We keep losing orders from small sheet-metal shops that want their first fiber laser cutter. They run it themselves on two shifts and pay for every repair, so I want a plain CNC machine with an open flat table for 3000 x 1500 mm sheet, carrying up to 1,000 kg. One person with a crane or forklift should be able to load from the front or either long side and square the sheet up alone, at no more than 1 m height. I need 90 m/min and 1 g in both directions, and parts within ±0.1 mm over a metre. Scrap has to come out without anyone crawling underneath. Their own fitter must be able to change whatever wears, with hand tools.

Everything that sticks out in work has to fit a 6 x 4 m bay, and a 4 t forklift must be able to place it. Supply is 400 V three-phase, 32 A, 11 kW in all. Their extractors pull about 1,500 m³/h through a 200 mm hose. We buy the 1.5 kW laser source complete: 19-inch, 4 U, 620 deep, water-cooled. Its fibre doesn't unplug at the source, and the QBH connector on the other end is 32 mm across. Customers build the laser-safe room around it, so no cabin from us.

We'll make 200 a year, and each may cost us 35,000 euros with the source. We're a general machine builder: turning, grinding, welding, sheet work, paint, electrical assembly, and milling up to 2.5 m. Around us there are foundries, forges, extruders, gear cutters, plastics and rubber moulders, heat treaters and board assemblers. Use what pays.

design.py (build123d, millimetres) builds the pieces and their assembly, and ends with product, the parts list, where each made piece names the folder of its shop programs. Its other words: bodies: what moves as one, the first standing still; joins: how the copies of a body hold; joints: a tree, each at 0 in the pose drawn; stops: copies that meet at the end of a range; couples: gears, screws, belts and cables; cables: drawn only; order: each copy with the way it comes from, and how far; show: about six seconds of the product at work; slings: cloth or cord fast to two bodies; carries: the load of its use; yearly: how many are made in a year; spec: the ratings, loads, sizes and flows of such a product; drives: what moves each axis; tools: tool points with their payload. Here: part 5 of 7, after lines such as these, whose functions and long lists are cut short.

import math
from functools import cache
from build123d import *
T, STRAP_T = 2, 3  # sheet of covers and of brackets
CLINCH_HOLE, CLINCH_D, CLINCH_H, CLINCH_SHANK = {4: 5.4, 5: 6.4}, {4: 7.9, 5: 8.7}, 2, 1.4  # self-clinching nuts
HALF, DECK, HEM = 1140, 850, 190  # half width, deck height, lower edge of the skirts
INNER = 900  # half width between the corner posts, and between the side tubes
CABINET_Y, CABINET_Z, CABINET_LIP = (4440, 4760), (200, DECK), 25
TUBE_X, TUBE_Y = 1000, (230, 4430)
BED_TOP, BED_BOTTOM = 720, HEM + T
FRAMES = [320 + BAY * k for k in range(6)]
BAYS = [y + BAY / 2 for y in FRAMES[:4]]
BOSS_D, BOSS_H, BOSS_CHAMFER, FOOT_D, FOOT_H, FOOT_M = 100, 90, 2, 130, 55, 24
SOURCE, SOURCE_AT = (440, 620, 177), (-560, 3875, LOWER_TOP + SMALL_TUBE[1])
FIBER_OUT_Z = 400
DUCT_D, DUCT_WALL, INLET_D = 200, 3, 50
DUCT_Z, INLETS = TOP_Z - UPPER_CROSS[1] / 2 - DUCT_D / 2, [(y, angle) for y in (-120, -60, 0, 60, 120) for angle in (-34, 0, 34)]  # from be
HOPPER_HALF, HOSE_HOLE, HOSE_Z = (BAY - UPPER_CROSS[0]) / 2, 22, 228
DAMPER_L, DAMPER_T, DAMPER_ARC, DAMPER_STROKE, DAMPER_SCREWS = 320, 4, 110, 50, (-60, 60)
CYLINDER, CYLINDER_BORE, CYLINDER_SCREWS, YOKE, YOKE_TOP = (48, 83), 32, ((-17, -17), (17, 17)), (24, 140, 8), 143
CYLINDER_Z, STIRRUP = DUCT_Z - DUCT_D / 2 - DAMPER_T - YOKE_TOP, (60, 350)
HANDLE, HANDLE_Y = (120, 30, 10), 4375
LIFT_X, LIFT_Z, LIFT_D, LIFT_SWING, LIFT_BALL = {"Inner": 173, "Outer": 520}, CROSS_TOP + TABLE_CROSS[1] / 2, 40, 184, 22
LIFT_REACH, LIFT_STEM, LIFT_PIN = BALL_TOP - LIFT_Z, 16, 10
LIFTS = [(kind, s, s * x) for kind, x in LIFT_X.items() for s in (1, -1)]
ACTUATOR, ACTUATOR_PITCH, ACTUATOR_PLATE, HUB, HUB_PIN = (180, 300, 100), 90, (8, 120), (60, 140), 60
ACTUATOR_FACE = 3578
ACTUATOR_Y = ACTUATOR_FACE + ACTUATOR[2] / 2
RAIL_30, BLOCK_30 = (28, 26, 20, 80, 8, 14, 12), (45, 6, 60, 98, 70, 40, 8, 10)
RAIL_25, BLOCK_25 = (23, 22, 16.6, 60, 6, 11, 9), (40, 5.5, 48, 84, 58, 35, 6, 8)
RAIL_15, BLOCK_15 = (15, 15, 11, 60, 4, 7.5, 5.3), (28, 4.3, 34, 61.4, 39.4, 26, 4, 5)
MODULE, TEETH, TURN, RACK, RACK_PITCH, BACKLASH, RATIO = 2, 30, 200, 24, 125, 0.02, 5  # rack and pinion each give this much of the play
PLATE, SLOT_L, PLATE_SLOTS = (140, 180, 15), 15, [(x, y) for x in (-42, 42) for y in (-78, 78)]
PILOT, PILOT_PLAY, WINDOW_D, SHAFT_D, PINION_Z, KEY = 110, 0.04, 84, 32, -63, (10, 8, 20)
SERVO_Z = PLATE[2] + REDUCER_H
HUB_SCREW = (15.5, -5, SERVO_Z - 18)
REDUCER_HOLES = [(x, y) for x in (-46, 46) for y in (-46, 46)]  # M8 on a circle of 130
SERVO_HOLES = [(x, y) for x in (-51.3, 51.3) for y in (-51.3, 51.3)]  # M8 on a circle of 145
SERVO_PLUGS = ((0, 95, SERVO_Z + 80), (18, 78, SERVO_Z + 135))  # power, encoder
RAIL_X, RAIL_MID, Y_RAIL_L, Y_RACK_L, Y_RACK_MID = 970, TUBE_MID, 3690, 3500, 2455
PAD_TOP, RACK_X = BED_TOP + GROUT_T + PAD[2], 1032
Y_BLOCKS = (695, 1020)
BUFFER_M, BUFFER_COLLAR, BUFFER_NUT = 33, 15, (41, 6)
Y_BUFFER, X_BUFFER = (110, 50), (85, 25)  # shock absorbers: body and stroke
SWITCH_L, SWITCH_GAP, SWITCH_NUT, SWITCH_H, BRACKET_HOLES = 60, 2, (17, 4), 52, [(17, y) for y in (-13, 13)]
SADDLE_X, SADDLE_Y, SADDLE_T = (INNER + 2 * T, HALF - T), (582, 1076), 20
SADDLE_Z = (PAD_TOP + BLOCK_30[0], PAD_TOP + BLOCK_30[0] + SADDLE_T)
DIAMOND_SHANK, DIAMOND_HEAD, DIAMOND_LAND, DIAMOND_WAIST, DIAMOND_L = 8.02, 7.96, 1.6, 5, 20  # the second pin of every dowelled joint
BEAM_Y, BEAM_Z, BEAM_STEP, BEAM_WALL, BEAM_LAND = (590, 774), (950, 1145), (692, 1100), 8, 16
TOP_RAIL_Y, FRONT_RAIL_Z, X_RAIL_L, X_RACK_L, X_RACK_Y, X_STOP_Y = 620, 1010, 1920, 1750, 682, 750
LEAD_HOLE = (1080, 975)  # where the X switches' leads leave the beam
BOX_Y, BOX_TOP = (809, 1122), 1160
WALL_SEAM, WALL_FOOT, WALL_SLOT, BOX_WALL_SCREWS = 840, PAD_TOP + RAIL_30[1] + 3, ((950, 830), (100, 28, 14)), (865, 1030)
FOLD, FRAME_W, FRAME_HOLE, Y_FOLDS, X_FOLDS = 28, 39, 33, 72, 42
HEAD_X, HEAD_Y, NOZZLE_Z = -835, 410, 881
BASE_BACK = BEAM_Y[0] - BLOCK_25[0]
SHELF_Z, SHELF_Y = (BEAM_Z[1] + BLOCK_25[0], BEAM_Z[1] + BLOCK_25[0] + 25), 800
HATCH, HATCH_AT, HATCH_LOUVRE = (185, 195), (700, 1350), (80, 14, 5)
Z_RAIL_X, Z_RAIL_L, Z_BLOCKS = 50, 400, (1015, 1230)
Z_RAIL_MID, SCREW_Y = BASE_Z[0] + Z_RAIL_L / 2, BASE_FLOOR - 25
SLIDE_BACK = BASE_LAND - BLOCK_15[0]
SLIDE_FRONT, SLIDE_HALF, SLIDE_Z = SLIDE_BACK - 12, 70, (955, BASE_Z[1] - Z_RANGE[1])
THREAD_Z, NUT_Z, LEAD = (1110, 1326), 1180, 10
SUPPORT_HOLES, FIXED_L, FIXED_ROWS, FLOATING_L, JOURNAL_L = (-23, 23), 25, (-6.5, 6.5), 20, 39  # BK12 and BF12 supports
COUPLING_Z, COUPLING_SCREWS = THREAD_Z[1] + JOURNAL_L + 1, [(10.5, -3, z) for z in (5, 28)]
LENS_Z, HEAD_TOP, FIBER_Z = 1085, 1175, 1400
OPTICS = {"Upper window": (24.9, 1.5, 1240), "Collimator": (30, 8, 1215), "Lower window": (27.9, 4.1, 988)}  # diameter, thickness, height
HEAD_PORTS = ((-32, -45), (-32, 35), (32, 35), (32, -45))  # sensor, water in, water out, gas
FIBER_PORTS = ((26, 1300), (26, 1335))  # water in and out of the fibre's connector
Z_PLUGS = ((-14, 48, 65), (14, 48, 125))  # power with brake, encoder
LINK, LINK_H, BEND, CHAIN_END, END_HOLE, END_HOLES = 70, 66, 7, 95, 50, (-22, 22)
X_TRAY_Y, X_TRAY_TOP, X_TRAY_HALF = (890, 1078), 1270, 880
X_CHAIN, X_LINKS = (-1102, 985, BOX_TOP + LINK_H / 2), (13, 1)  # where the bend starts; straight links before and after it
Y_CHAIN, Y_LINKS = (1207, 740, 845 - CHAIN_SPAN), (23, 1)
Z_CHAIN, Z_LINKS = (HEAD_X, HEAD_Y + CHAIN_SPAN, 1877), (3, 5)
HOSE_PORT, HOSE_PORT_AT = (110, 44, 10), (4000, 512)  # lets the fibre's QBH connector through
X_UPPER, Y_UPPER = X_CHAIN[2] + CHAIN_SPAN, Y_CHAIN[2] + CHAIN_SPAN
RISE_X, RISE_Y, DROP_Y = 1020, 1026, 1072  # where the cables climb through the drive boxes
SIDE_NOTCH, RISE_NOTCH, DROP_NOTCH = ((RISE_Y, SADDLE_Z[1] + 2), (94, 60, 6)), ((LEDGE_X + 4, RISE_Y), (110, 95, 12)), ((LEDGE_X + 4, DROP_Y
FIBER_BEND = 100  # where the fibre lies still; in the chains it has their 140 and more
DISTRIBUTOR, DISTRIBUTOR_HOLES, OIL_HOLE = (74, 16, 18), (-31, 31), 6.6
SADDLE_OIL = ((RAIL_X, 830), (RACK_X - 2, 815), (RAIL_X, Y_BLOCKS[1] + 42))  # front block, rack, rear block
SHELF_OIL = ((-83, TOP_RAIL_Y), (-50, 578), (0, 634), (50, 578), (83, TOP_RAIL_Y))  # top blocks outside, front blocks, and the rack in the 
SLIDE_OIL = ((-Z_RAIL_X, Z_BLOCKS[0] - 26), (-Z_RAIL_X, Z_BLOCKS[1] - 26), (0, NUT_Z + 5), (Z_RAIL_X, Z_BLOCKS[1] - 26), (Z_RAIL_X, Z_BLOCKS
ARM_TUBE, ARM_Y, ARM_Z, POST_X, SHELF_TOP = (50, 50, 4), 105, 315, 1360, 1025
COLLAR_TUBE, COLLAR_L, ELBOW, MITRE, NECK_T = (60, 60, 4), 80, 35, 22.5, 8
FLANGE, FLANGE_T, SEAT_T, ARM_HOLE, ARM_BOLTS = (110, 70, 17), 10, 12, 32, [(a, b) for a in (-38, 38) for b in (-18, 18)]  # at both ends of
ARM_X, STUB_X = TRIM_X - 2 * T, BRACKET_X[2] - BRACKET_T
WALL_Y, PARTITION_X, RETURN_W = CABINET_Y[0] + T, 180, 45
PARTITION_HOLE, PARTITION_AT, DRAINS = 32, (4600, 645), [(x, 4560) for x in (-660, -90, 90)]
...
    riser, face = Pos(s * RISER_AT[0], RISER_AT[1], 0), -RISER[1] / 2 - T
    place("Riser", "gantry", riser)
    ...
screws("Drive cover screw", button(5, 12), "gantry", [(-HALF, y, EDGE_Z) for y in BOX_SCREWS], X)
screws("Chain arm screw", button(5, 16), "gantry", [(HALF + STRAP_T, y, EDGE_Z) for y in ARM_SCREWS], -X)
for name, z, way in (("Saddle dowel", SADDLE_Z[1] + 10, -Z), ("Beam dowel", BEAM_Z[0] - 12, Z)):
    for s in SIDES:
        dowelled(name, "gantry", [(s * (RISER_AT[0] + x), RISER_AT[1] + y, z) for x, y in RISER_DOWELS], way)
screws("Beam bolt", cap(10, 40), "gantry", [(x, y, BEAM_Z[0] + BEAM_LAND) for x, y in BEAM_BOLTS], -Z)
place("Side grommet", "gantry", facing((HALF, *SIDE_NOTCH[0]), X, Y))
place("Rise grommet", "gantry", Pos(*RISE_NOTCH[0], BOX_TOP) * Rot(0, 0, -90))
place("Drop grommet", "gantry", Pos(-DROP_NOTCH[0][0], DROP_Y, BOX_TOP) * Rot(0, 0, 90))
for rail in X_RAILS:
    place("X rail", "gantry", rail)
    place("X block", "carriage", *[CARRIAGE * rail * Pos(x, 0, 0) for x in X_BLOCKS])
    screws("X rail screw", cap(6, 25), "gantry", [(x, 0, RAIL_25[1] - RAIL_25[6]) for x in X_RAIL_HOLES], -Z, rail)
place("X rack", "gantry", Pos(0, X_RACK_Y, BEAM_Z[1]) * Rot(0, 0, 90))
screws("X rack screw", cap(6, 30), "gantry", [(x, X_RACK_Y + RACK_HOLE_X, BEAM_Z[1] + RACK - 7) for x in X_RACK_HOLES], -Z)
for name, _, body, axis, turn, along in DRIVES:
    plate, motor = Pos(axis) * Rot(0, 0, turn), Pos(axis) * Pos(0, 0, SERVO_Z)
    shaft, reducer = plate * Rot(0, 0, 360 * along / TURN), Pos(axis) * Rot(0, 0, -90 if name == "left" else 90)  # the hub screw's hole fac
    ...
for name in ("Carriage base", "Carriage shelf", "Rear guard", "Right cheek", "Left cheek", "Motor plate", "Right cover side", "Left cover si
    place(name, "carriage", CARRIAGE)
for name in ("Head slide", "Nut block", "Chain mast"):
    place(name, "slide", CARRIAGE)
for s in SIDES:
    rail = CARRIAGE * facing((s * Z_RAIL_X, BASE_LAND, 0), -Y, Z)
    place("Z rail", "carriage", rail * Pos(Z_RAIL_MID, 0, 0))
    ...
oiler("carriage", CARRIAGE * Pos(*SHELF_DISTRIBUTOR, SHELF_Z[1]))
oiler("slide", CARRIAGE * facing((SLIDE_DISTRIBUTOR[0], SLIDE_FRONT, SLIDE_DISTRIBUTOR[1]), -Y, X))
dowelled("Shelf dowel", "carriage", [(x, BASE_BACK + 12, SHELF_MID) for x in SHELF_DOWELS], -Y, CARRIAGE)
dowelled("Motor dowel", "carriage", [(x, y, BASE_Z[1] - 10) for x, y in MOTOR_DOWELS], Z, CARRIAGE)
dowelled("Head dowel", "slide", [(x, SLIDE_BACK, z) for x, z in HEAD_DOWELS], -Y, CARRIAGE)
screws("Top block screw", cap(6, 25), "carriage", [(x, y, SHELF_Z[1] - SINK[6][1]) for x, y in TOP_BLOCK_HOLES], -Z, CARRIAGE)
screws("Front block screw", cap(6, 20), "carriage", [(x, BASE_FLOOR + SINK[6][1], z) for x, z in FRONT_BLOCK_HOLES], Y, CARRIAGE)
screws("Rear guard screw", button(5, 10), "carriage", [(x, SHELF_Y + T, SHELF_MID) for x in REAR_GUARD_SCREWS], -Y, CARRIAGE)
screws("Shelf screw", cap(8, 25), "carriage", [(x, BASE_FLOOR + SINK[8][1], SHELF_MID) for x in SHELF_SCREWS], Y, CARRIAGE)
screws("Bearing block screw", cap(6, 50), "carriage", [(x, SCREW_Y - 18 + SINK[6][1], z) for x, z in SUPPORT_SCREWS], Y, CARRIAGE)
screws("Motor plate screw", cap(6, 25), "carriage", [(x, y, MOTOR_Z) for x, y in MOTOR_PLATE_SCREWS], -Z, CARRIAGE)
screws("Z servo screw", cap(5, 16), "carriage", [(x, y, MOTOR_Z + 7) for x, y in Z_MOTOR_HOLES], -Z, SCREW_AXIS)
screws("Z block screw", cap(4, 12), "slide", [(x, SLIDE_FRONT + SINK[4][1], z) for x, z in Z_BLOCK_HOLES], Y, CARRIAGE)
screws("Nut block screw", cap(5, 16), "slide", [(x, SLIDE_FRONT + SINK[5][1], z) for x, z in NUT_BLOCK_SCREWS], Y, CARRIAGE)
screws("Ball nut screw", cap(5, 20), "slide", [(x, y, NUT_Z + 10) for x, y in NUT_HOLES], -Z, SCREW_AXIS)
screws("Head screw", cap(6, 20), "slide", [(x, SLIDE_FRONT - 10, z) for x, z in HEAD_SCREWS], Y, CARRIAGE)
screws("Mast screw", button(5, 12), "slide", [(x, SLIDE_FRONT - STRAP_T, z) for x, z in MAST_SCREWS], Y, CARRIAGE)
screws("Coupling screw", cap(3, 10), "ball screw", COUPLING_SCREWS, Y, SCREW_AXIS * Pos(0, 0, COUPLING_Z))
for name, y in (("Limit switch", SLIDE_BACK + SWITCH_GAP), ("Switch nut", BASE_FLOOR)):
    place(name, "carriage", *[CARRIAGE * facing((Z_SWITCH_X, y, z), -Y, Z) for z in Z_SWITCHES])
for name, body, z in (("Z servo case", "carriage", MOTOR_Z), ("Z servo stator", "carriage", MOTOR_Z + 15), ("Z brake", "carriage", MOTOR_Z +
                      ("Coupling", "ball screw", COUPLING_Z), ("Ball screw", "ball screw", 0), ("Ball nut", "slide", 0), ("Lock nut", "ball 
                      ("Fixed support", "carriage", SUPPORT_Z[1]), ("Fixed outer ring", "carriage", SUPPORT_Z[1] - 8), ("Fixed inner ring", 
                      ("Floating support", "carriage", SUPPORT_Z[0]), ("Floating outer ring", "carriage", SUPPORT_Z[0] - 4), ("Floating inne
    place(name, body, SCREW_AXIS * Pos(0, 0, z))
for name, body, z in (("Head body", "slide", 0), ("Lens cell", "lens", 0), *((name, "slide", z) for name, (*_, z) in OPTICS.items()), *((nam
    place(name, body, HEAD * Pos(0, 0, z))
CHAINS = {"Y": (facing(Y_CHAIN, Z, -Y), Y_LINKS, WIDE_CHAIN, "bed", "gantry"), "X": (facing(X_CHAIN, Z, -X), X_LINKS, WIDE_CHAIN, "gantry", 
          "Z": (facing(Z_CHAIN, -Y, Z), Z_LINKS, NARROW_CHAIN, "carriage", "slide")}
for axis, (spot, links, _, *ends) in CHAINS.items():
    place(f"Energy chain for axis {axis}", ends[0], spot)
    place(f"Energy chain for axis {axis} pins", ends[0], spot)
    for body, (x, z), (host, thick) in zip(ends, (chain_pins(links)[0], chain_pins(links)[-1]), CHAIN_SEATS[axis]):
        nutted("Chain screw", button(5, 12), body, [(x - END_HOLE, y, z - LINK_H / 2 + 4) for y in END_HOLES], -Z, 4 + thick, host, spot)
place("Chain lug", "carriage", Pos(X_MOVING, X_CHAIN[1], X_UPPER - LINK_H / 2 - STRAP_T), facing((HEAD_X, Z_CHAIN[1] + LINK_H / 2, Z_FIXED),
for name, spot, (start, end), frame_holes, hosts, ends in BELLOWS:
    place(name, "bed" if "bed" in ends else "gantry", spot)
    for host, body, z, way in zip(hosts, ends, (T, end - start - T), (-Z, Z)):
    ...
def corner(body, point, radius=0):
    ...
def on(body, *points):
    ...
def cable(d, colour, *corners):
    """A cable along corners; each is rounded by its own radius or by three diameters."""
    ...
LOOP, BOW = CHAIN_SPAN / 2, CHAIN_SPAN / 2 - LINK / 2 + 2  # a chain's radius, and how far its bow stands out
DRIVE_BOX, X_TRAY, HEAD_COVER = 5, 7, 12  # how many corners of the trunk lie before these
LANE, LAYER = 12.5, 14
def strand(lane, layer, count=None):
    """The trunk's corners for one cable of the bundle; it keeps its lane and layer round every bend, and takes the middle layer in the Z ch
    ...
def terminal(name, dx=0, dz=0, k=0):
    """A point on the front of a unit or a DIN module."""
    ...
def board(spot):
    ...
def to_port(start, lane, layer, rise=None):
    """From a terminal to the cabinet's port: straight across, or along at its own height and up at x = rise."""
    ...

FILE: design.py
def motor_cables(k, lanes, layer, count, ways, plugs):
    """Power and encoder cable from a drive to its motor's plugs; ways gives the corners between the trunk and a plug."""
    name, body = "Servo drive" if k < 3 else "Z servo drive", "gantry" if k < 2 else "carriage"
    for d, colour, lane, plug, dx in zip((10 if k < 3 else 8, 7), ("#e8731c", "black"), lanes, plugs, (-12, 12)):
        trunk = strand(lane, layer, count)
        start = terminal(name, dx, PORT_Z + layer * LAYER - DRIVES_AT[0][1], k % 3)
        yield cable(d, colour, *to_port(start, lane, layer), *trunk, *on(body, *ways(trunk[-1][1], plug), plug))


def in_duct(a, b, d=6, colour="black", level=1, shift=0):
    """A lead between two terminals by way of a wire duct."""
    y, z, out = PANEL_Y + 22 + shift, DUCTS_AT[level][1], Y * 50
    return cable(d, colour, *on("bed", a, a + out, (a.X, a.Y + 50, z), (a.X, y, z), (b.X, y, z), (b.X, b.Y + 50, z), b + out, b))


def jumper(a, b, d=6, colour="black", y=PORT_Y):
    return cable(d, colour, *on("bed", a, (a.X, y, a.Z), (b.X, y, b.Z), b))


def through_wall(hole, dx, dz, y, row_y):
    """Out of the cabinet by a hole in its wall: from y inside to a row behind the bed's last frame."""
    return [(hole[0] + dx, y, hole[1] + dz), (hole[0] + dx, row_y, hole[1] + dz)]


def to_source(start, d, colour, ways, dx):
    """Along a row behind the last frame, and into the back of the laser source."""
    _, y, z = ways[-1]
    x, back = SOURCE_AT[0] + dx, SOURCE_AT[1] + SOURCE[1] / 2
    return cable(d, colour, *on("bed", start, *ways, (x, y, z), (x, back + 70, FIBER_OUT_Z), (x, back, FIBER_OUT_Z)))


def to_hose_port(ways, dy, lane, layer):
    """From a row behind the last frame, under the fume duct and through the skirt into a lane of the cable duct."""
    (_, y, z), (port_y, port_z), (x, _, level) = ways[-1], HOSE_PORT_AT, strand(lane, layer, 3)[2][1]
    return on("bed", *ways, (640, y, z), (INNER - 40, port_y + dy + 140, port_z - 112), (HALF + 20, port_y + dy - 10, port_z + 8), (x, port_y + dy - 90, level))


def through_partitions(a, b, d, colour, k):
    """A 24 V lead from the electrics to the middle bay, or on round the fume duct to the left one."""
    y, high = PARTITION_AT[0] + 4 * k - 10, PARTITION_AT[1] + 4 * (-1) ** k
    low, beside = 2 * CABINET_MID - high, 30 - PARTITION_X
    ways = [(b.X, y, high)] if b.X > -PARTITION_X else [(beside, y, high), (beside, y, low), (-PARTITION_X - 80, y, low), (-PARTITION_X - 80, y, b.Z)]
    return cable(d, colour, *on("bed", a, (a.X, y, a.Z), (a.X, y, high), *ways, (b.X, y, b.Z), b))


def from_island(k, dx, dz):
    """From the air valve island into the bed, along the left side."""
    start = terminal("Air valve island", 18 * k - 45, -12)
    return [start, start + Y * 50, *through_wall(AIR_HOLE, dx, dz, start.Y + 50, REAR_ROW)]


def damper_hose(k):
    """Outside the hoppers to the front of a bay, and in under the duct's roof."""
    ways, y, front = from_island(k, 7 * k - 10.5, -7), BAYS[k], BAYS[k] - HOPPER_HALF + 45
    x, _, z = ways[-1]
    return cable(6, AIR, *on("bed", *ways[:-1], (x, front, z), (x, front, HOSE_Z), (0, front, HOSE_Z - 8), (0, front + 70, HOSE_Z + 4), (0, y - 40, HOSE_Z - 4), (0, y, HOSE_Z - 4), (0, y, CYLINDER_Z)))


def along_actuators(d, colour, z, first, *ways):
    """A line to the first actuator from one side, and on from each to the next."""
    xs, face, out = sorted((x for *_, x in LIFTS), key=lambda x: -first * x), ACTUATOR_FACE + ACTUATOR[2] - 12, ACTUATOR_Y + 120
    yield cable(d, colour, *on("bed", *ways, (ways[-1][0], out, ways[-1][2]), (ways[-1][0], out, z), (xs[0] + first * 120, out, z), (xs[0] + first * 120, face, z)))
    for a, b in zip(xs, xs[1:]):
        yield jumper(Vector(a - first * 120, face, z), Vector(b + first * 120, face, z), d, colour, out)


def lift_hoses(k):
    *ways, (x, _, z) = from_island(4 + k, 10 * k - 5, 3)
    return along_actuators(8, AIR, LIFT_Z + 52 * SIDES[k], -1, *ways, (x, FRAMES[-1] - 150, z), (x + 45, FRAMES[-1] - 400, z))


def outlet(k, along, side=0):
    """A port on top of an oil distributor, or at one of its ends."""
    return (AT["Oil distributor"][k][1] * Pos(along, side, DISTRIBUTOR[2] / (2 if abs(along) == DISTRIBUTOR[0] / 2 else 1))).position


def oil_mains():
    """One line from the lubricator to the right saddle; it branches there to the left saddle and the shelf, and goes on from the shelf to the slide."""
    start, end, over = terminal("Lubricator", 0, -45), DISTRIBUTOR[0] / 2, X_CHAIN[2] + 40
    ways = [start, start + Y * 50, *through_wall(AIR_HOLE, 0, 13, start.Y + 50, REAR_ROW + 28), (AIR_HOLE[0] + 120, REAR_ROW + 28, UNDER_DUCT)]
    trunk, (right, left, shelf, head) = strand(1, -1, DRIVE_BOX)[2:], (outlet(k, end) for k in range(4))
    x, rise = right.X + 22, right + Y * 14
    yield cable(4, OIL, *to_hose_port(ways, 44, 1, -1), *trunk, *on("gantry", (x, trunk[-1][1].Y, Y_UPPER - LAYER), (x, rise.Y + 30, right.Z), rise, right))
    yield cable(4, OIL, *on("gantry", (port := outlet(0, 22)), port + Z * 50, (RISE_X, RISE_Y + 36, Y_UPPER + 90), (RISE_X, RISE_Y + 36, over), (X_TRAY_HALF, DROP_Y - 10, over), (0, DROP_Y - 10, over - 26),
                            (-RISE_X, DROP_Y - 10, over - 26), (-RISE_X, DROP_Y - 10, Y_UPPER + 60), (left.X, left.Y + 60, left.Z), left))
    trunk = strand(-2, -1, HEAD_COVER)[DRIVE_BOX + 1:]
    yield cable(4, OIL, *on("gantry", (port := outlet(0, 22, 4)), port + Z * 40, (port.X + 20, trunk[0][1].Y, port.Z + 60), (trunk[0][1].X, trunk[0][1].Y, Y_UPPER + 60)), *trunk,
                *on("carriage", (trunk[-1][1].X, 880, trunk[-1][1].Z), (x := HEAD_X + 80, 820, trunk[-1][1].Z), (x, shelf.Y + 20, trunk[-1][1].Z), (x, shelf.Y, shelf.Z), shelf))
    x, port, inner = HEAD_X + 2 * LANE, outlet(2, -end), LOOP - LAYER
    yield cable(4, OIL, *on("carriage", port, port - X * 16, (port.X - 16, 600, HATCH_AT[1]), (x, 600, X_UPPER + 20), (x, Z_CHAIN[1] - LAYER, X_UPPER + 40)),
                corner("carriage", (x, Z_CHAIN[1] - LAYER, Z_CHAIN[2] + BOW - LAYER), inner), corner("slide", (x, HEAD_Y + LAYER, Z_CHAIN[2] + BOW - LAYER), inner),
                *on("slide", (x, HEAD_Y + LAYER, FIBER_Z), (head.X + 18, head.Y - 12, head.Z + 90), head + X * 18, head))


def oil_branches():
    """From each distributor through the holes in its plate to the blocks' nipples, over the racks' teeth and to the ball nut."""
    for k, s in enumerate(SIDES):
        nipples = ([(RAIL_X, SADDLE_OIL[0][1], WALL_FOOT + 6), (RAIL_X, Y_BLOCKS[0] + BLOCK_30[3] / 2, WALL_FOOT + 6)], [(*SADDLE_OIL[1], PAD_TOP + RACK + 2)], [(*SADDLE_OIL[2], SADDLE_Z[0] - 2)])
        for along, (x, y), ways in zip((-11, -22, 5), SADDLE_OIL, nipples):
            port, level = outlet(k, along), SADDLE_Z[1] + 36
            yield cable(4, OIL, *on("gantry", port, (port.X, port.Y, level), *[(s * x, port.Y + 20, level)] * (y > Y_BLOCKS[1]), (s * x, y, level), *[(s * a, b, c) for a, b, c in ways]))
    for along, (x, y) in zip((-22, -11, 0, 11, 22), SHELF_OIL):
        port, level, x, low = outlet(2, along), SHELF_Z[1] + 36 + 6 * (y == TOP_RAIL_Y), HEAD_X + x, BEAM_Z[1] + RACK + 3
        ways = [(x, y, low + 4), (x, X_RACK_Y - 10, low)] if not along else [(x, y, SHELF_Z[0] - 2 if y == TOP_RAIL_Y else FRONT_RAIL_Z + BLOCK_25[2] / 2)]
        yield cable(4, OIL, *on("carriage", port, (port.X, port.Y, level), (x, y, level), *ways))
    for along, (x, z) in zip((-22, -11, 0, 11, 22), SLIDE_OIL):
        port, front, side = outlet(3, along) - Z * DISTRIBUTOR[1] / 2 + Y * 6, SLIDE_FRONT - 12, HEAD_X + math.copysign(65, x)
        ways = [(port.X, front, port.Z - 14), (side, front, port.Z - 26), (side, front, z + 20)] if z < HEAD_TOP else [(port.X, front, z)] * bool(x)
        yield cable(4, OIL, *on("slide", port, *ways, (HEAD_X + x, front, z), (HEAD_X + x, SLIDE_BACK + 2 if x else SCREW_Y - 20, z)))


def console_way(dx):
    """Along the right side of the bed, and up inside the post."""
    z, side, mouth = CONSOLE_HOLE[1], INNER - 50 + dx, STUB_X - 60 + dx
    return on("bed", (side, FRAMES[-1], z), (side, FRAMES[0] + dx, z), (mouth, FRAMES[0] + dx, z), (mouth, ARM_Y + dx, ARM_Z), (POST_X - ELBOW, ARM_Y + dx, ARM_Z), (POST_X, ARM_Y + dx, ARM_Z + ELBOW),
              (POST_X, ARM_Y + dx, SHELF_TOP + 62))


def to_console(start, d, dx, y):
    return cable(d, "black", *on("bed", start, (start.X, y, start.Z), *through_wall(CONSOLE_HOLE, dx, 0, y, REAR_ROW + 20)), *console_way(dx))


def plugs_of(name, k, spots):
    return [(AT[name][k][1] * Pos(spot)).position for spot in spots]


def tail(k):
    """Where a limit switch's lead leaves it, and a point beyond."""
    return plugs_of("Limit switch", k, [(0, 0, -SWITCH_L), (0, 0, -SWITCH_L - 16)])


def x_switch_lead(k, lane):
    (end, beyond), (hole_x, hole_y), shift = tail(2 + k), BEAM_BOLTS[(7, 1)[k]], 5 * k - 2.5
    (x, z), inside, aside = LEAD_HOLE, SADDLE_X[0] + 50 + shift, hole_x + math.copysign(32, hole_x)
    return cable(4, "grey", *to_port(board(BOARD_INPUTS[2 + k]), lane, 0, 930 + 10 * k), *(trunk := strand(lane, 0, DRIVE_BOX)),
                 *on("gantry", (inside, trunk[-1][1].Y, Y_UPPER), (inside, BOX_Y[0] + 20, Y_UPPER), (inside, BOX_Y[0] + 20, z), (x + shift, BOX_Y[0] + 20, z), (x + shift, hole_y, z), (x + shift, hole_y, z + 60),
                     (hole_x, hole_y, z + 60), (hole_x, hole_y, low := BEAM_STEP[1] + 16), (aside, hole_y, low), (aside, hole_y - 30, low), (aside, hole_y - 30, end.Z + 2), (aside, beyond.Y, end.Z + 2), beyond + Z * 2, end))


def y_switch_lead(k, switch):
    """Along the top tube; the left one's crosses behind the table."""
    (end, beyond), start, (x, z), low = tail(switch), board(BOARD_INPUTS[switch if k < 2 else 6]), SIGNAL_HOLE, BED_TOP + 3
    side, x, out = beyond.X + math.copysign(10 - 6 * (k % 2), end.X), x + 6 * k - 6, start + Y * 230
    ways = [(side, TUBE_Y[1] - 70, low)] if end.X > 0 else [(INNER + 40, TUBE_Y[1] - 20, low), (side, TUBE_Y[1] - 20, low)]
    return cable(4, "grey", *on("bed", start, out, (x, out.Y, start.Z), (x, out.Y, z), (x, TUBE_Y[1] - 20, z), *ways, (side, end.Y, low), (side, end.Y, end.Z), end))


def z_switch_lead(k, lane):
    (end, _), y = tail(len(SWITCHES) + k), BASE_BACK + 40 - 10 * k
    return cable(4, "grey", *to_port(board(BOARD_INPUTS[4 + k]), lane, 0, 950 + 10 * k), *(trunk := strand(lane, 0, HEAD_COVER)),
                 *on("carriage", (trunk[-1][1].X, 880, X_UPPER), (end.X + 5 * k, 810, X_UPPER), (end.X, y, X_UPPER), (end.X, y, end.Z), end))

def fiber():
    """It takes wider bends than the bundle, and arches over it where both enter the X tray."""
    corners = strand(0, 1)
    corners[X_TRAY - 1:X_TRAY + 1] = [(body, p + Z * 40, radius) for body, p, radius in corners[X_TRAY - 1:X_TRAY + 1]]
    port_y, port_z = HOSE_PORT_AT
    start = on("bed", FIBER_OUT, (FIBER_OUT.X, REAR_ROW, FIBER_OUT.Z), (-200, REAR_ROW, UNDER_DUCT), (640, REAR_ROW, UNDER_DUCT), (INNER - 40, port_y + 150, port_z - 126), (Y_CHAIN[0], port_y - 36, PORT_Z + LAYER))
    return cable(10, "#e6c619", *[(body, p, max(radius, FIBER_BEND)) for body, p, radius in start + corners[2:]])


def head_line(d, colour, lane, start, *ways):
    """From its start through all three chains, and on by ways about the head's axis."""
    return cable(d, colour, *start, *strand(lane, 1)[2:], *on("slide", *[(HEAD_X + x, HEAD_Y + y, z) for x, y, z in ways]))


def head_port(k):
    return [(*HEAD_PORTS[k], HEAD_TOP + z) for z in (120, 20)]


def head_hose(colour, lane, ways, dx, dz, *ends):
    start = to_hose_port([*ways, *through_wall(WATER_HOLE, dx, dz, Vector(ways[-1]).Y, REAR_ROW + 2 * dx)], 14 * lane + 4 * math.copysign(1, lane), lane, 1)
    return head_line(8, colour, lane, start, *ends)


def bulkhead(k, spots=BULKHEADS):
    return Vector(spots[k][0], CABINET_Y[1] - 22, spots[k][1])


SERVO_SPOTS, UNDER_DUCT, OVER_DUCT = [(x, y, z - SERVO_Z) for x, y, z in SERVO_PLUGS], DUCT_Z - DUCT_D / 2 - 40, DUCT_Z + DUCT_D / 2 + 40
SWITCH_BACK, STRIP, FUSES = Vector(HALF - 62, *SWITCH_AT), [terminal("Terminal strip", 12 * k - 42) for k in range(8)], [terminal("Fuse terminals", 8 * k - 24) for k in range(7)]
GAS_OUT, FIBER_OUT, REAR_ROW = terminal("Gas valve block", 60), Vector(SOURCE_AT[0], SOURCE_AT[1] + SOURCE[1] / 2 + 30, FIBER_OUT_Z), TUBE_Y[1] - 50
AIR, OIL, WATER, RETURN, NEUTRAL, EARTH = "#2a6fd6", "#d9c98a", "#2a6fd6", "#e9e9e4", "#5aa2e8", "#9fb82a"
SERVO_DRIVES = [("Servo drive", k) for k in range(3)] + [("Z servo drive", 0)]
# Rails: 3 x 400 V with neutral and earth, 32 A (5 x 6 mm2), through the four-pole main switch to the breakers; the neutral (blue) goes by the terminal strip to both small breakers.
#   Breaker 1, C 20 A > line filter > three poles of the contactor > three 1.5 kW drives (5 A each, 14 A peak for 0.2 s), all in 4 x 2.5. Breaker 2, C 20 A > laser source (8 A), in 4 x 2.5.
#   Small breaker 1, C 6 A, on L1 > the contactor's fourth pole > the 230 V Z drive (2.8 A, 9 A peak). Small breaker 2, on L2 > power supply (1.3 A). Both in 1.5 mm2. L1 carries most, 26 A.
#   Earth: gland > stud on the bed > terminal strip > a core of each unit's lead, and a wire of its own to the Z drive; and on to studs on gantry and carriage. Lock washers bond the rear panels.
#   24 V, 10 A from the power supply > a fuse each: computer (2.5 A), screen (1 A), height controller and focus motor (1 A), fan, air valve island, safety relay > terminal board (2.6 A).
#   Nothing but 24 V leaves the electrics' bay for the other two.
# Each servo has an orange power cable (4 x 1.5; Z: 4 x 0.75 and a brake pair) and a black encoder cable to its drive; the computer's bus runs from drive to drive.
# The terminal board's inputs (grey) are six limit switches, the left Y drive's home switch, by which the gantry is squared, and the four lifts' "down" switches in series, without which no axis moves.
# Its relays switch the two gas valves, the lubricator and the Z brake; the Z drive's own brake output works the last. The head's black cable carries the height sensor and the focus motor.
# The computer sets the proportional valve, reads the pressure switch, and works the air valves: the damper under the head opens. The height controller steers the Z drive.
# Each stop button and the door of the customer's room open the safety relay (stop category 1). At once that opens the source's interlock and has the drives brake at peak torque, which takes Y 0.1 s, and shut the Z brake.
#   Its delayed contacts follow after 0.5 s: they take the drives' torque, drop the contactor and cut the terminal board, so that the gas shuts. Only the reset button outside the room closes it again.
#   Without power the drives short their motors through the dynamic brake. The lifts' valve is bistable, and their load holds them past centre, so that no stop or leak drops a sheet.
# The source's interlock also runs through the key switch and both flow switches, and its emission output lights the lamp at the screen.
# The fibre is drawn without its spare length, which lies coiled beside the source
CABLES = [
    *motor_cables(0, (3, 2), -1, DRIVE_BOX, lambda p, plug: [(plug.X, p.Y, p.Z), (plug.X, p.Y, plug.Z)], plugs_of("Servo case", 0, SERVO_SPOTS)),
    *motor_cables(1, (3, 2), 0, X_TRAY, lambda p, plug: [(0, p.Y + 4, p.Z), (plug.X, p.Y + 4, p.Z), (plug.X, p.Y + 4, plug.Z)], plugs_of("Servo case", 1, SERVO_SPOTS)),
    *motor_cables(2, (-1, 0), -1, HEAD_COVER, lambda p, plug: [(p.X, 880, p.Z), (plug.X, 840, plug.Z)], plugs_of("Servo case", 2, SERVO_SPOTS)),
    *motor_cables(3, (-3, 3), 1, HEAD_COVER, lambda p, plug: [(p.X, 660, p.Z), (plug.X, 590, plug.Z)], plugs_of("Z servo case", 0, Z_PLUGS)),
    *(lead for k in (0, 1) for lead in (y_switch_lead(k, k), x_switch_lead(k, k - 3), z_switch_lead(k, k))), y_switch_lead(2, len(SWITCHES) - 1),
    *along_actuators(4, "grey", LIFT_Z + 75, 1, (start := board(BOARD_INPUTS[7])), start + Y * 110, *through_wall(CONSOLE_HOLE, 12, 12, start.Y + 110, REAR_ROW), (INNER - 90, FRAMES[-1] - 150, UNDER_DUCT)),
    fiber(),
    head_line(7, "black", -2, to_port(terminal("Height controller", 40), -2, 1, 890) + strand(-2, 1, 2), *head_port(0)),
    # Water: through the head, on through the fibre's connector, and back by a flow switch; the source has a circuit and a flow switch of its own
    head_hose(WATER, -1, [bulkhead(0), bulkhead(0) - Y * 170], -10, 11, *head_port(1)),
    cable(8, RETURN, *on("slide", *[(HEAD_X + x, HEAD_Y + y, z) for x, y, z in (head_port(2)[1], (*HEAD_PORTS[2], HEAD_TOP + 55), (52, 0, FIBER_PORTS[0][1] - 45), (52, 0, FIBER_PORTS[0][1]), (FIBER_PORTS[0][0], 0, FIBER_PORTS[0][1]))])),
    head_hose(RETURN, 1, [(start := terminal("Flow switch", -12, 0, 1)), start + Y * 40], 0, 13, (52, 0, FIBER_PORTS[1][1] + 35), (52, 0, FIBER_PORTS[1][1]), (FIBER_PORTS[1][0], 0, FIBER_PORTS[1][1])),
    jumper(terminal("Flow switch", 12, 0, 1), bulkhead(1), 8, RETURN, 4590),
    to_source(bulkhead(0, UNIONS), 16, WATER, [bulkhead(0, UNIONS) - Y * 130, *through_wall(WATER_HOLE, 9, -5, bulkhead(0, UNIONS).Y - 130, REAR_ROW - 18)], 60),
    to_source((start := terminal("Flow switch", 12)), 16, RETURN, [start + Y * 55, *through_wall(WATER_HOLE, -9, -5, start.Y + 55, REAR_ROW + 8)], 100),
    cable(16, RETURN, *on("bed", (start := terminal("Flow switch", -12)), start + Y * 110, bulkhead(1, UNIONS) - Y * 50, bulkhead(1, UNIONS))),
    # Gas, air and oil
    head_hose(AIR, 2, [GAS_OUT, GAS_OUT + Y * 50, (PARTITION_X - 25, GAS_OUT.Y + 50, GAS_OUT.Z), (PARTITION_X - 25, GAS_OUT.Y + 50, UNDER_DUCT)], 10, 11, *head_port(3)),
    *(cable(8, AIR, *on("bed", bulkhead(2 + k), bulkhead(2 + k) - Y * 90, (x := 130 + 12 * k, CABINET_Y[1] - 112, UNDER_DUCT), (x, CABINET_Y[1] - 112, OVER_DUCT + 12 * k),
                        ((end := terminal("Gas valve block", VALVES[k])).X, CABINET_Y[1] - 112, end.Z), end)) for k in range(2)),
    cable(8, AIR, *on("bed", bulkhead(4), bulkhead(4) - Y * 60, (120, PARTITION_AT[0] + 30, UNDER_DUCT - 15), (-110, PARTITION_AT[0] + 30, UNDER_DUCT - 15), (40 - PARTITION_X, PARTITION_AT[0] + 6, z := 2 * CABINET_MID - PARTITION_AT[1]),
                      ((end := terminal("Air valve island", 60, 12)).X, PARTITION_AT[0] + 6, z), (end.X, PARTITION_AT[0] + 6, end.Z), end)),
    *map(damper_hose, range(len(BAYS))), *lift_hoses(0), *lift_hoses(1), *oil_mains(), *oil_branches(),
    # Source and console
    to_source((start := terminal("Breaker", 0, -12, 1)), 12, "black", [(start.X, PORT_Y + 40, start.Z), (start.X, PORT_Y + 40, CONSOLE_HOLE[1] - 12), *through_wall(CONSOLE_HOLE, 0, -12, PORT_Y + 40, REAR_ROW + 36)], -60),
    to_source((start := terminal("Computer", -90)), 6, "grey", [start + Y * 110, *through_wall(CONSOLE_HOLE, -8, 12, start.Y + 110, REAR_ROW + 44)], -100),
    to_source((start := terminal("Safety relay", 10)), 5, "red", [start + Y * 100, *through_wall(CONSOLE_HOLE, 2, 14, start.Y + 100, REAR_ROW + 50)], -130),
    cable(4, "red", *on("bed", (start := FIBER_OUT + Vector(150, -30, 0)), (start.X, REAR_ROW - 30, start.Z), (-200, REAR_ROW - 30, UNDER_DUCT - 15), (INNER - 62, REAR_ROW - 30, UNDER_DUCT - 15)), *console_way(-12)),
    to_console(FUSES[6], 5, 10, PORT_Y - 10), to_console(terminal("Computer", 90), 8, -6, PORT_Y - 30), to_console(terminal("Safety relay", 0, 12), 8, 3, PORT_Y - 20),
    # Control box and door switch of the room; the start button's wires go on to the computer
    cable(8, "black", *on("bed", (HALF + 60, ROOM_GLAND_AT[0] + 250, 6), (HALF + 60, ROOM_GLAND_AT[0], 6), (HALF + 60, *ROOM_GLAND_AT), (990, *ROOM_GLAND_AT),
                          (990, ROOM_GLAND_AT[0], (end := terminal("Safety relay", 18, -14)).Z), (end.X, ROOM_GLAND_AT[0], end.Z), end)),
    in_duct(terminal("Safety relay", 8, -16), terminal("Computer", 60, 30), 4, "grey", shift=9),
    # Mains
    cable(18, "black", *on("bed", (HALF + 100, GLAND_AT[0] + 200, 9), (HALF + 100, GLAND_AT[0], 9), (HALF + 100, *GLAND_AT), (HALF - 190, *GLAND_AT), (HALF - 190, SWITCH_AT[0], EARTH_Z),
                           (HALF - 190, SWITCH_AT[0], SWITCH_AT[1] - 14), SWITCH_BACK - Z * 14)),
    cable(15, "black", *on("bed", SWITCH_BACK + Z * 14, (HALF - 120, SWITCH_AT[0], SWITCH_AT[1] + 14), (HALF - 120, PORT_Y - 30, 800), ((end := terminal("Breaker", 0, 12, 1)).X, PORT_Y - 30, 800), end + Y * 50, end)),
    cable(6, NEUTRAL, *on("bed", (start := SWITCH_BACK + Vector(0, 18, 14)), start - X * 40, (start.X - 40, PORT_Y - 60, 780), (STRIP[6].X, PORT_Y - 60, 780), STRIP[6] + Y * 50, STRIP[6])),
    cable(6, EARTH, *on("bed", (HALF - 12, GLAND_AT[0], GLAND_AT[1] + 4), (TUBE_X + 30, GLAND_AT[0], GLAND_AT[1] + 14), (TUBE_X, BED_LUG.Y, GLAND_AT[1] + 14), BED_LUG)),
    cable(6, EARTH, *on("bed", (start := BED_LUG + Vector(0, 3, 6)), (start.X, PANEL_Y + 130, start.Z), (start.X, PANEL_Y + 130, OVER_DUCT + 40), (STRIP[7].X, PANEL_Y + 130, OVER_DUCT + 40), STRIP[7] + Y * 50, STRIP[7])),
    *(jumper(terminal("Breaker", 0, 12, 1), terminal(name, -8, 12, k), d, y=PANEL_Y + 130) for name, k, d in (("Breaker", 0, 10), ("Small breaker", 0, 6), ("Small breaker", 1, 6))),
    *(jumper(STRIP[5 - k], terminal("Small breaker", 8, 12, k), 6, NEUTRAL, PANEL_Y + 145) for k in (0, 1)),
    jumper(terminal("Breaker", 0, -12), terminal("Line filter", 40), 12, y=PORT_Y + 10), jumper(terminal("Line filter", -40), terminal("Contactor", 16, 12), 12, y=PORT_Y - 50),
    *(jumper(terminal("Contactor", -16, -12), terminal("Servo drive", 14, 30, k), 12, y=PORT_Y + 25) for k in range(3)),
    jumper(terminal("Small breaker", -8, -12), terminal("Contactor", -26, 12), 4, y=PANEL_Y + 120), in_duct(terminal("Contactor", 26, -12), terminal("Z servo drive", 14, 30), 4, shift=-8),
    in_duct(terminal("Small breaker", 8, -12), terminal("Z servo drive", 6, 30), 4, NEUTRAL, shift=-4), in_duct(STRIP[2], terminal("Z servo drive", -2, 30), 4, EARTH),
    in_duct(terminal("Small breaker", 0, -12, 1), terminal("Power supply", 25), 8, shift=16),
    # 24 V and signals
    jumper(terminal("Power supply", -40), FUSES[0], 6, "red", PORT_Y - 25),
    in_duct(FUSES[1], terminal("Computer", 0, 30), 5, "red"), jumper(FUSES[2], terminal("Height controller"), 5, "red", PORT_Y - 12), in_duct(FUSES[3], terminal("Safety relay", 0, -12), 5, "red"),
    jumper(FUSES[4], Vector(HALF - T - 12, FAN_AT[0] + 60, FAN_AT[1] + 40), 4, "red"), jumper(terminal("Safety relay"), terminal("Contactor"), 4, "red", PANEL_Y + 135),
    jumper(terminal("Safety relay", -4, -6), board(BOARD_OUTPUTS[4]), 5, "red", PANEL_Y + 125), *(in_duct(terminal("Safety relay", -18, -6), terminal(name, -10, 30, k), 5, "red", shift=4) for name, k in SERVO_DRIVES),
    *(through_partitions(a, b, d, colour, k) for k, (a, b, d, colour) in enumerate((
        (FUSES[5], terminal("Air valve island", -60, 12), 4, "red"), (terminal("Computer", -60, 30), terminal("Air valve island", -40, 12), 5, "grey"), (board(BOARD_OUTPUTS[2]), terminal("Lubricator", 40), 4, "red"),
        *((board(BOARD_OUTPUTS[k]), terminal("Gas valve block", x, 12), 4, "red") for k, x in enumerate(VALVES)), (terminal("Computer", -40, 30), terminal("Gas valve block", 30, 12), 5, "grey")))),
    *(through_partitions(terminal("Safety relay", 14, 8 * k), terminal("Flow switch", 0, 12, k), 4, "grey", 2 * k + 1) for k in (0, 1)),
    *(in_duct(board(BOARD_OUTPUTS[k]), terminal("Z servo drive", dx, -30), 4, "red", 0) for k, dx in ((3, -14), (5, -7))), in_duct(terminal("Height controller", -40), terminal("Z servo drive", 0, -30), 5, "grey", 0, 12),
    in_duct(terminal("Computer", 30, 30), terminal("Servo drive", -30, 30), 6, "grey", shift=22), *(in_duct(terminal("Computer", 20 * k + 85, -30), end, 6, "grey", 0, 8) for k, end in enumerate((board(BOARD_HEADER), terminal("Height controller", -10)))),
    *(jumper(terminal("Servo drive", 30, -30, k), terminal(*(("Servo drive", -30, -30, k + 1) if k < 2 else ("Z servo drive", 10, -30))), 5, "grey", PORT_Y - 22) for k in range(3)),
    cable(5, EARTH, *to_port(STRIP[3], -1, 0, 965), *(trunk := strand(-1, 0, DRIVE_BOX)), *on("gantry", (GANTRY_LUG.X, trunk[-1][1].Y, Y_UPPER), GANTRY_LUG + Y * 30, GANTRY_LUG)),
    cable(5, EARTH, *on("gantry", GANTRY_LUG + Z * 3, GANTRY_LUG + Vector(0, 20, 3), (GANTRY_LUG.X + 8, RISE_Y - LANE, Y_UPPER + 8)), *(trunk := strand(-1, 0, HEAD_COVER)[DRIVE_BOX:]),
          *on("carriage", (trunk[-1][1].X, 880, X_UPPER), (HEAD_X - 80, 810, X_UPPER), (HEAD_X - 80, CARRIAGE_LUG.Y + 22, X_UPPER), CARRIAGE_LUG + Vector(0, 22, 60), CARRIAGE_LUG + Y * 22, CARRIAGE_LUG)),
]


# ---------------------------------------------------------------- Parts list
def every(name, *numbers):
    """The names of a piece's copies: all, or those with the numbers given."""
    return [f"{name}-{k}" for k in numbers or range(1, len(AT[name]) + 1)]


def made(material, finish, *names):
    return {name: {"folder": name.lower().replace(" ", "_"), "material": material, "finish": finish} for name in names}


def pair(*names):
    return [f"{side} {name}" for name in names for side in ("Right", "Left")]


def bought(what, finish, material, grams, *threads):
    return {"bought": what, "finish": finish, "material": material, "grams": grams, **({"threads": list(threads)} if threads else {})}


def thread(d, start, way, length, male=False, pitch=None):
    return {"male": male, "d": d, "pitch": pitch or {3: 0.5, 4: 0.7, 5: 0.8, 6: 1, 8: 1.25, 10: 1.5, 16: 2, 24: 3}[d], "from": list(start), "to": list(Vector(start) + way * length)}


def block_threads(sizes):
    top, *_, pitch, d, deep = sizes
    return [thread(d, (x, y, top), -Z, deep) for x, y in square(pitch)]


WHITE, ORANGE, BLACK, GREY = "#ecebe6 paint", "#f0511e paint", "#17181a paint", "#cfd1d2 paint"
STEEL, SHEET, ALUMINIUM = "mild steel S235", "steel DC01", "aluminium 6061-T6"
SERVO, Z_SERVO = "AC servo motor 130 flange, 400 V 1.3 kW 8.3 N m, with encoder", "AC servo motor 60 flange, 230 V 400 W 1.27 N m, with encoder and 24 V brake"
REDUCER, BALL_SCREW = "planetary reducer size 115, 5:1", "ball screw 1610 with flanged nut"
Y_RACK_SET, X_RACK_SET = (f"helical rack set module 2, {length} long, with pinion of 30 teeth" for length in (Y_RACK_L, X_RACK_L))
FIXED_UNIT, FLOATING_UNIT = "screw support unit BK12 with two 7001 bearings", "screw support unit BF12 with 6000 bearing"
HEAD_UNIT, SCREEN_UNIT = "autofocus fiber laser cutting head with QBH connector, focus motor 24 V 12 W", "operator screen 21.5 inch, 24 V 25 W, with stop button, key switch and emission lamp"
SWITCH_UNIT, GLAND_UNIT, BULKHEAD_UNIT = "main switch 4-pole 400 V 40 A", "cable gland M32 x 1.5 with lock nut", "bulkhead fitting for hose 8, 25 bar, with lock nut"
LIFT_UNIT = f"rotary air actuator, double rack, bore 63, {LIFT_SWING} degrees, hollow hub, with cushions and 24 V end switch"
DAMPER_UNIT, HINGE_UNIT = f"compact air cylinder, bore {CYLINDER_BORE}, stroke {DAMPER_STROKE}, non-rotating, spring-extended", "friction hinge 50 x 56, 5 N m"
ROOM_UNIT = "control box with start, reset and stop button, door switch, 10 m of cable and gland M20 x 1.5 with lock nut"  # only the gland is drawn
UNION_UNIT, SWITCH_M12 = "bulkhead union M22 x 1.5 for hose 12 x 16, with lock nut", "inductive switch M12 x 1 with nuts, 24 V, normally closed, 4 mm on all metals"
GUIDES = {axis: f"profile rail guide size {size}, {length} long" for axis, size, length in (("Y", 30, Y_RAIL_L), ("X", 25, X_RAIL_L), ("Z", 15, Z_RAIL_L))}

PIECES = {
    **made(STEEL, BLACK, "Top tube", "Bottom tube", "Post", "Upper cross tube", "Lower cross tube", "Foot boss", "Skirt lug", "Tail plate", "Front bracket", "Front rail", "Deck tube",
           "Source bearer", "Hopper slope", "Hopper end", "Fume duct", "Duct cap", "Table tube", "Table cross tube", "Comb", "Axle", "Drawbar ear", "Drawbar", "Drawbar grip",
           "Console stub", "Stub flange", "Desk plate", "Console desk", "Console neck", "Duct roof", "Damper", "Damper bracket", "Actuator plate", "Rail pad"),
    **made(STEEL, "blackened steel", "Slat"),  # left bare, dark with mill scale
    **made(STEEL, "blackened steel", "Switch bracket", "Striker", "Ball spacer"),
    **made("structural steel S355", "blackened steel", "End stop"),
    **made("steel C45", "steel", "Inner lift shaft", "Outer lift shaft"),
    **made(SHEET, BLACK, "Scrap tray", "Front band", "Rear deck", "Deck flap", "Y chain tray", "Cable duct", "Duct lid", "Y chain arm", "Chain mast", "Bellows plate", "Side guard", "Rear guard"),
    **made(SHEET, ORANGE, "Plinth", "Plinth end", "Trim strip", *pair("trim wing")),
    **made(SHEET, WHITE, "Upper skirt", "Front panel", "Front deck", "Cabinet shell", "Partition", "Cabinet door", "Service panel", "Vent plate", "Spark plate", "Cover strip", "X chain tray",
           "Cover roof", "Roof lid", "Roof lug", "Chain lug", "Hood strip", "Hood", "Hood top", "Hood rim", "Hatch",
           *pair("front skirt", "middle skirt", "rear skirt", "corner", "corner cap", "cabinet end", "end plate", "support cover", "drive box wall", "drive cover", "cover side")),
    **made(STEEL, GREY, "Console arm", "Console elbow", "Console post", "Console collar", "Arm flange"),
    **made("galvanised steel DX51D", "zinc steel", "Mounting plate"),
    **made("aluminium 6063-T6", "aluminium", "Beam", "Riser"),
    **made(ALUMINIUM, "aluminium", "Drive plate", "Carriage base", "Carriage shelf", "Motor plate", "Head slide", "Nut block", *pair("saddle", "cheek")),
    **made("FR4", "green plastic", "Terminal board"),
    **{name: {"bought": f"{standard} M{d}x{length}"} for name, (standard, d, length) in SCREWS.items()},
    "Foot nut": {"bought": "ISO4032 M24"}, "Drawbar nut": {"bought": "ISO7040 M8"}, "Lift ball nut": {"bought": "ISO4035 M16"}, "Mesh washer": {"bought": "ISO7089 M8"},
    "Table washer": {"bought": "ISO7089 M8"}, "Fan nut": {"bought": "ISO10511 M4"}, "Bellows nut": {"bought": "ISO10511 M4"}, "Cover nut": {"bought": "ISO10511 M4"},
    **{f"{name} dowel": {"bought": "ISO2338 8x20"} for name in ("Saddle", "Beam", "Shelf", "Motor", "Head")}, "Lift pin": {"bought": f"ISO2338 {LIFT_PIN}x{HUB[0]}"},
    "Diamond pin": bought(f"diamond dowel pin 8 x {DIAMOND_L}, hardened and ground, shank p6, head {DIAMOND_HEAD}", "steel", "steel", 6),
    "Pad grout": bought("filled epoxy levelling resin", "#55575a plastic", "epoxy resin", 1050),
    "Foot": bought("levelling foot M24, 130 across, 30 kN", "blackened steel", "cast iron", 4800, thread(FOOT_M, (0, 0, BED_BOTTOM - 20), -Z, BED_BOTTOM - 20 - FOOT_H, True)),
    **dict.fromkeys(("Deck ball", "Side ball"), bought("flanged ball transfer unit 25.4", "zinc steel", "steel", 180)),
    **{f"Clinch nut M{d}": bought(f"self-clinching nut M{d}", "zinc steel", "steel", 0.8, thread(d, (0, 0, -CLINCH_SHANK), Z, CLINCH_SHANK + CLINCH_H)) for d in CLINCH_D},
    **{name: bought(f"self-clinching flush stud M4 x {length}", "zinc steel", "steel", length / 10, thread(4, (0, 0, -T), -Z, length - T, True)) for name, length in (("Clinch stud", 10), ("Cover stud", 15))},
    "Lift actuator": bought(LIFT_UNIT, "aluminium", "aluminium", 8200), "Lift hub": bought(LIFT_UNIT, "steel", "steel", 1750),
    "Lift ball": bought(f"ball transfer unit {LIFT_BALL} on an M16 stem, all steel, 1200 N", "zinc steel", "steel", 440, thread(LIFT_STEM, (0, 0, -LIFT_D / 2 - 2), Z, LIFT_D + 22, True)),
    "Flange bearing": bought(f"two-bolt flange bearing with graphite bronze bush {LIFT_D}", "blackened steel", "cast iron", 350),
    "Damper cylinder": bought(DAMPER_UNIT, "aluminium", "aluminium", 370, *[thread(6, (x, y, 0), Z, 12) for x, y in CYLINDER_SCREWS]), "Damper piston": bought(DAMPER_UNIT, "steel", "steel", 300),
    "Hinge leaf": bought(HINGE_UNIT, "stainless steel", "stainless steel 304", 55), "Hinge knuckle": bought(HINGE_UNIT, "stainless steel", "stainless steel 304", 30),
    "Flap handle": bought(f"bow handle {HANDLE[0]}", "stainless steel", "stainless steel 304", 100, *[thread(5, (s * HANDLE[0] / 2, 0, 0), Z, 12) for s in SIDES]),
    "Oil distributor": bought("metering oil distributor, five outlets", "brass", "brass", 150),

    "Door gasket": bought(f"self-adhesive foam gasket {GASKET_W} x {GASKET_T}", "black rubber", "foam", 25), "Air filter": bought("fan filter 120 with mat, IP54", "#8d9094 plastic", "ABS", 60),
    **{name: bought(f"grommet for an opening of {width} x {height}", "black rubber", "rubber EPDM", round((width + height) / 15))
       for name, (width, height, *_) in {"Round grommet": (CABLE_HOLE,) * 2, "Hose grommet": (HOSE_HOLE,) * 2, "Partition grommet": (PARTITION_HOLE,) * 2, "Port grommet": PORT, "Hose port grommet": HOSE_PORT}.items()},
    **{f"{name} grommet": bought(f"clip-on grommet strip, {width + 2 * depth} long", "black rubber", "rubber EPDM", round((width + 2 * depth) / 30))
       for name, (_, (width, depth, _)) in (("Side", SIDE_NOTCH), ("Rise", RISE_NOTCH), ("Drop", DROP_NOTCH))},
    "Cable bush": bought(f"push-in cable bush {ARM_HOLE}", "black rubber", "rubber EPDM", 5), "Door lock washer": bought("serrated lock washer DIN 6798 A 5.3", "zinc steel", "spring steel", 0.25),
    "Earth lug": bought("ring lug M6 for 6 mm2", "tin", "copper", 3), "Earth lock washer": bought("serrated lock washer DIN 6798 A 6.4", "zinc steel", "spring steel", 0.4),
    "Keyboard": bought("cordless keyboard", "#c9cbcd plastic", "ABS", 330), "Mouse": bought("cordless mouse", "black plastic", "ABS", 80),
    "Wheel": bought("wheel 76 x 25, plain bore 12", "black plastic", "PA6", 120),
    "Axle washer": bought("large washer ISO 7093 6.4 x 18", "zinc steel", "steel", 2.8),
    # Without any braking, Y brings 262 J to each of its two buffers, and X 178 J to its one
    **{name: bought(f"safety shock absorber M33 x 1.5, stroke {stroke}, {joules} J", "blackened steel", "steel", grams, thread(BUFFER_M, (0, 0, BUFFER_COLLAR - body), Z, body - 10, True, 1.5))
       for name, (body, stroke), joules, grams in (("Buffer", Y_BUFFER, 620, 630), ("X buffer", X_BUFFER, 310, 510))},
    "Buffer nut": bought("lock nut M33 x 1.5", "blackened steel", "steel", 28, thread(BUFFER_M, (0, 0, 0), Z, BUFFER_NUT[1], pitch=1.5)),
    "Limit switch": bought(SWITCH_M12, "nickel", "brass", 40, thread(12, (0, 0, 0), -Z, SWITCH_L, True, 1)), "Switch nut": bought(SWITCH_M12, "nickel", "brass", 4, thread(12, (0, 0, 0), Z, SWITCH_NUT[1], pitch=1)),
    "Y rail": bought(GUIDES["Y"], "steel", "steel", 16470), "Y block": bought(GUIDES["Y"], "steel", "steel", 880, *block_threads(BLOCK_30)),
    "X rail": bought(GUIDES["X"], "steel", "steel", 6160), "X block": bought(GUIDES["X"], "steel", "steel", 510, *block_threads(BLOCK_25)),
    "Z rail": bought(GUIDES["Z"], "steel", "steel", 580), "Z block": bought(GUIDES["Z"], "steel", "steel", 180, *block_threads(BLOCK_15)),
    "Y rack": bought(Y_RACK_SET, "steel", "steel C45", 14200), "Y pinion": bought(Y_RACK_SET, "steel", "case-hardening steel 16MnCr5", 440),
    "X rack": bought(X_RACK_SET, "steel", "steel C45", 7100), "X pinion": bought(X_RACK_SET, "steel", "case-hardening steel 16MnCr5", 440),
    "Pinion key": bought("parallel key DIN 6885 A 10 x 8 x 20", "steel", "steel C45", 11),
    "Pinion washer": bought("shaft end washer 10.5 x 40 x 3", "blackened steel", "steel", 28),
    "Reducer housing": bought(REDUCER, "#2a2c30 paint", "steel", 4200, *[thread(8, (x, y, PLATE[2]), Z, 12) for x, y in REDUCER_HOLES], *[thread(8, (x, y, SERVO_Z), -Z, 18) for x, y in SERVO_HOLES]),
    "Reducer output": bought(REDUCER, "steel", "steel", 1500, thread(10, (0, 0, PINION_Z + 1), Z, 25)), "Reducer input": bought(REDUCER, "steel", "steel", 420, thread(5, (HUB_SCREW[0], 0.5, HUB_SCREW[2]), Y, 13)),
    "Servo case": bought(SERVO, BLACK, "aluminium", 2100), "Servo stator": bought(SERVO, "copper", "steel", 3000), "Servo rotor": bought(SERVO, "steel", "steel", 2000),
    "Z servo case": bought(Z_SERVO, BLACK, "aluminium", 450), "Z servo stator": bought(Z_SERVO, "copper", "steel", 600), "Z brake": bought(Z_SERVO, "blackened steel", "steel", 170), "Z servo rotor": bought(Z_SERVO, "steel", "steel", 400),
    "Coupling": bought("clamping jaw coupling 30 x 33, bores 10 and 14", "aluminium", "aluminium", 45, *[thread(3, (x, 0.5, z), Y, 9) for x, _, z in COUPLING_SCREWS]),
    "Ball screw": bought(BALL_SCREW, "steel", "steel", 400, thread(12, (0, 0, THREAD_Z[1] + JOURNAL_L), -Z, 14, True, 1)), "Ball nut": bought(BALL_SCREW, "steel", "steel", 240),
    "Lock nut": bought("bearing lock nut M12 x 1", "blackened steel", "steel", 18, thread(12, (0, 0, 0), Z, 12, pitch=1)),
    "Fixed support": bought(FIXED_UNIT, "blackened steel", "steel", 350), "Fixed outer ring": bought(FIXED_UNIT, "steel", "steel", 30), "Fixed inner ring": bought(FIXED_UNIT, "steel", "steel", 25),
    "Floating support": bought(FLOATING_UNIT, "blackened steel", "steel", 300), "Floating outer ring": bought(FLOATING_UNIT, "steel", "steel", 12), "Floating inner ring": bought(FLOATING_UNIT, "steel", "steel", 8),
    "Head body": bought(HEAD_UNIT, "#b9c2a6 paint", "aluminium", 4500), "Lens cell": bought(HEAD_UNIT, "aluminium", "aluminium", 130), "Nozzle nut": bought(HEAD_UNIT, "stainless steel", "stainless steel 304", 55),
    "Ceramic ring": bought(HEAD_UNIT, "#f2efe6 plastic", "alumina ceramic", 35),
    **{name: bought(HEAD_UNIT, "clear", "glass", grams) for name, grams in zip(OPTICS, (2, 12, 5))}, "Nozzle": bought(HEAD_UNIT, "copper", "copper", 40),
    "Fiber connector": bought(HEAD_UNIT, "stainless steel", "stainless steel 304", 350),  # comes with the source's fibre, and is locked into the head last of all
    **{f"Bellows on bed {end}": bought(f"way cover bellows 232 wide, {Y_FOLDS} folds", "black fabric", "fabric", 1900) for end in ("front", "rear")},
    **{f"Bellows on beam {end}": bought(f"way cover bellows 270 wide, {X_FOLDS} folds", "black fabric", "fabric", 1600) for end in ("left", "right")},
    **{f"Energy chain for axis {axis}{part}": bought(f"energy chain {LINK_H} x {width}, {sum(links) + BEND} links", finish, "PA6", grams * (sum(links) + BEND))
       for axis, (_, links, width, *_) in CHAINS.items() for part, finish, grams in (("", "#2d2f34 plastic", 150), (" pins", "#e6c619 plastic", 2))},
    "Laser source": bought("fiber laser source 1.5 kW, 400 V 5 kW, water cooled, with its fibre", GREY, "steel", 48000),
    "Servo drive": bought("servo drive 400 V 1.5 kW with safe torque off, braking resistor and dynamic brake", "#303236 plastic", "PC-ABS V0", 2400), "Z servo drive": bought("servo drive 230 V 400 W with safe torque off and brake output", "#303236 plastic", "PC-ABS V0", 1000),
    "Power supply": bought("enclosed power supply 230 V to 24 V 240 W", "aluminium", "aluminium", 650), "Line filter": bought("line filter 3-phase 400 V 20 A", "zinc steel", "steel", 1200),
    "Height controller": bought("capacitive height controller 24 V 8 W", "#303236 plastic", "ABS", 500), "Computer": bought("industrial computer 24 V 60 W with motion card", BLACK, "aluminium", 3200),
    "Gas valve block": bought("gas valve block 25 bar, two solenoid valves 24 V 8 W, proportional valve and pressure switch", "aluminium", "aluminium", 2300), "Lubricator": bought("electric lubricator 2 l, 24 V 28 W", "#d9d2b8 plastic", "PC", 2500),
    "Air valve island": bought("valve island 24 V 6 W with bus node, one bistable 5/2 and four 3/2 valves", "aluminium", "aluminium", 1100), "Flow switch": bought("water flow switch 24 V", "brass", "brass", 450),
    "Breaker": bought("circuit breaker 3-pole 400 V C 20 A for DIN rail", "#e4e4e0 plastic", "PA6 V0", 330), "Small breaker": bought("circuit breaker 1-pole and neutral 230 V C 6 A for DIN rail", "#e4e4e0 plastic", "PA6 V0", 200),
    "Contactor": bought("contactor 4-pole 400 V 32 A, coil 24 V, for DIN rail", "#8d9094 plastic", "PA6 V0", 600), "Fuse terminals": bought("six fuse terminals 24 V with fuses of 1 to 4 A for DIN rail", "#303236 plastic", "PA6 V0", 120),
    "Safety relay": bought("safety relay 24 V with delayed contacts and monitored reset for DIN rail", "#e6c619 plastic", "PA6 V0", 300), "Terminal strip": bought("terminal strip with neutral and earth terminals for DIN rail", "#8d9094 plastic", "PA6 V0", 260),
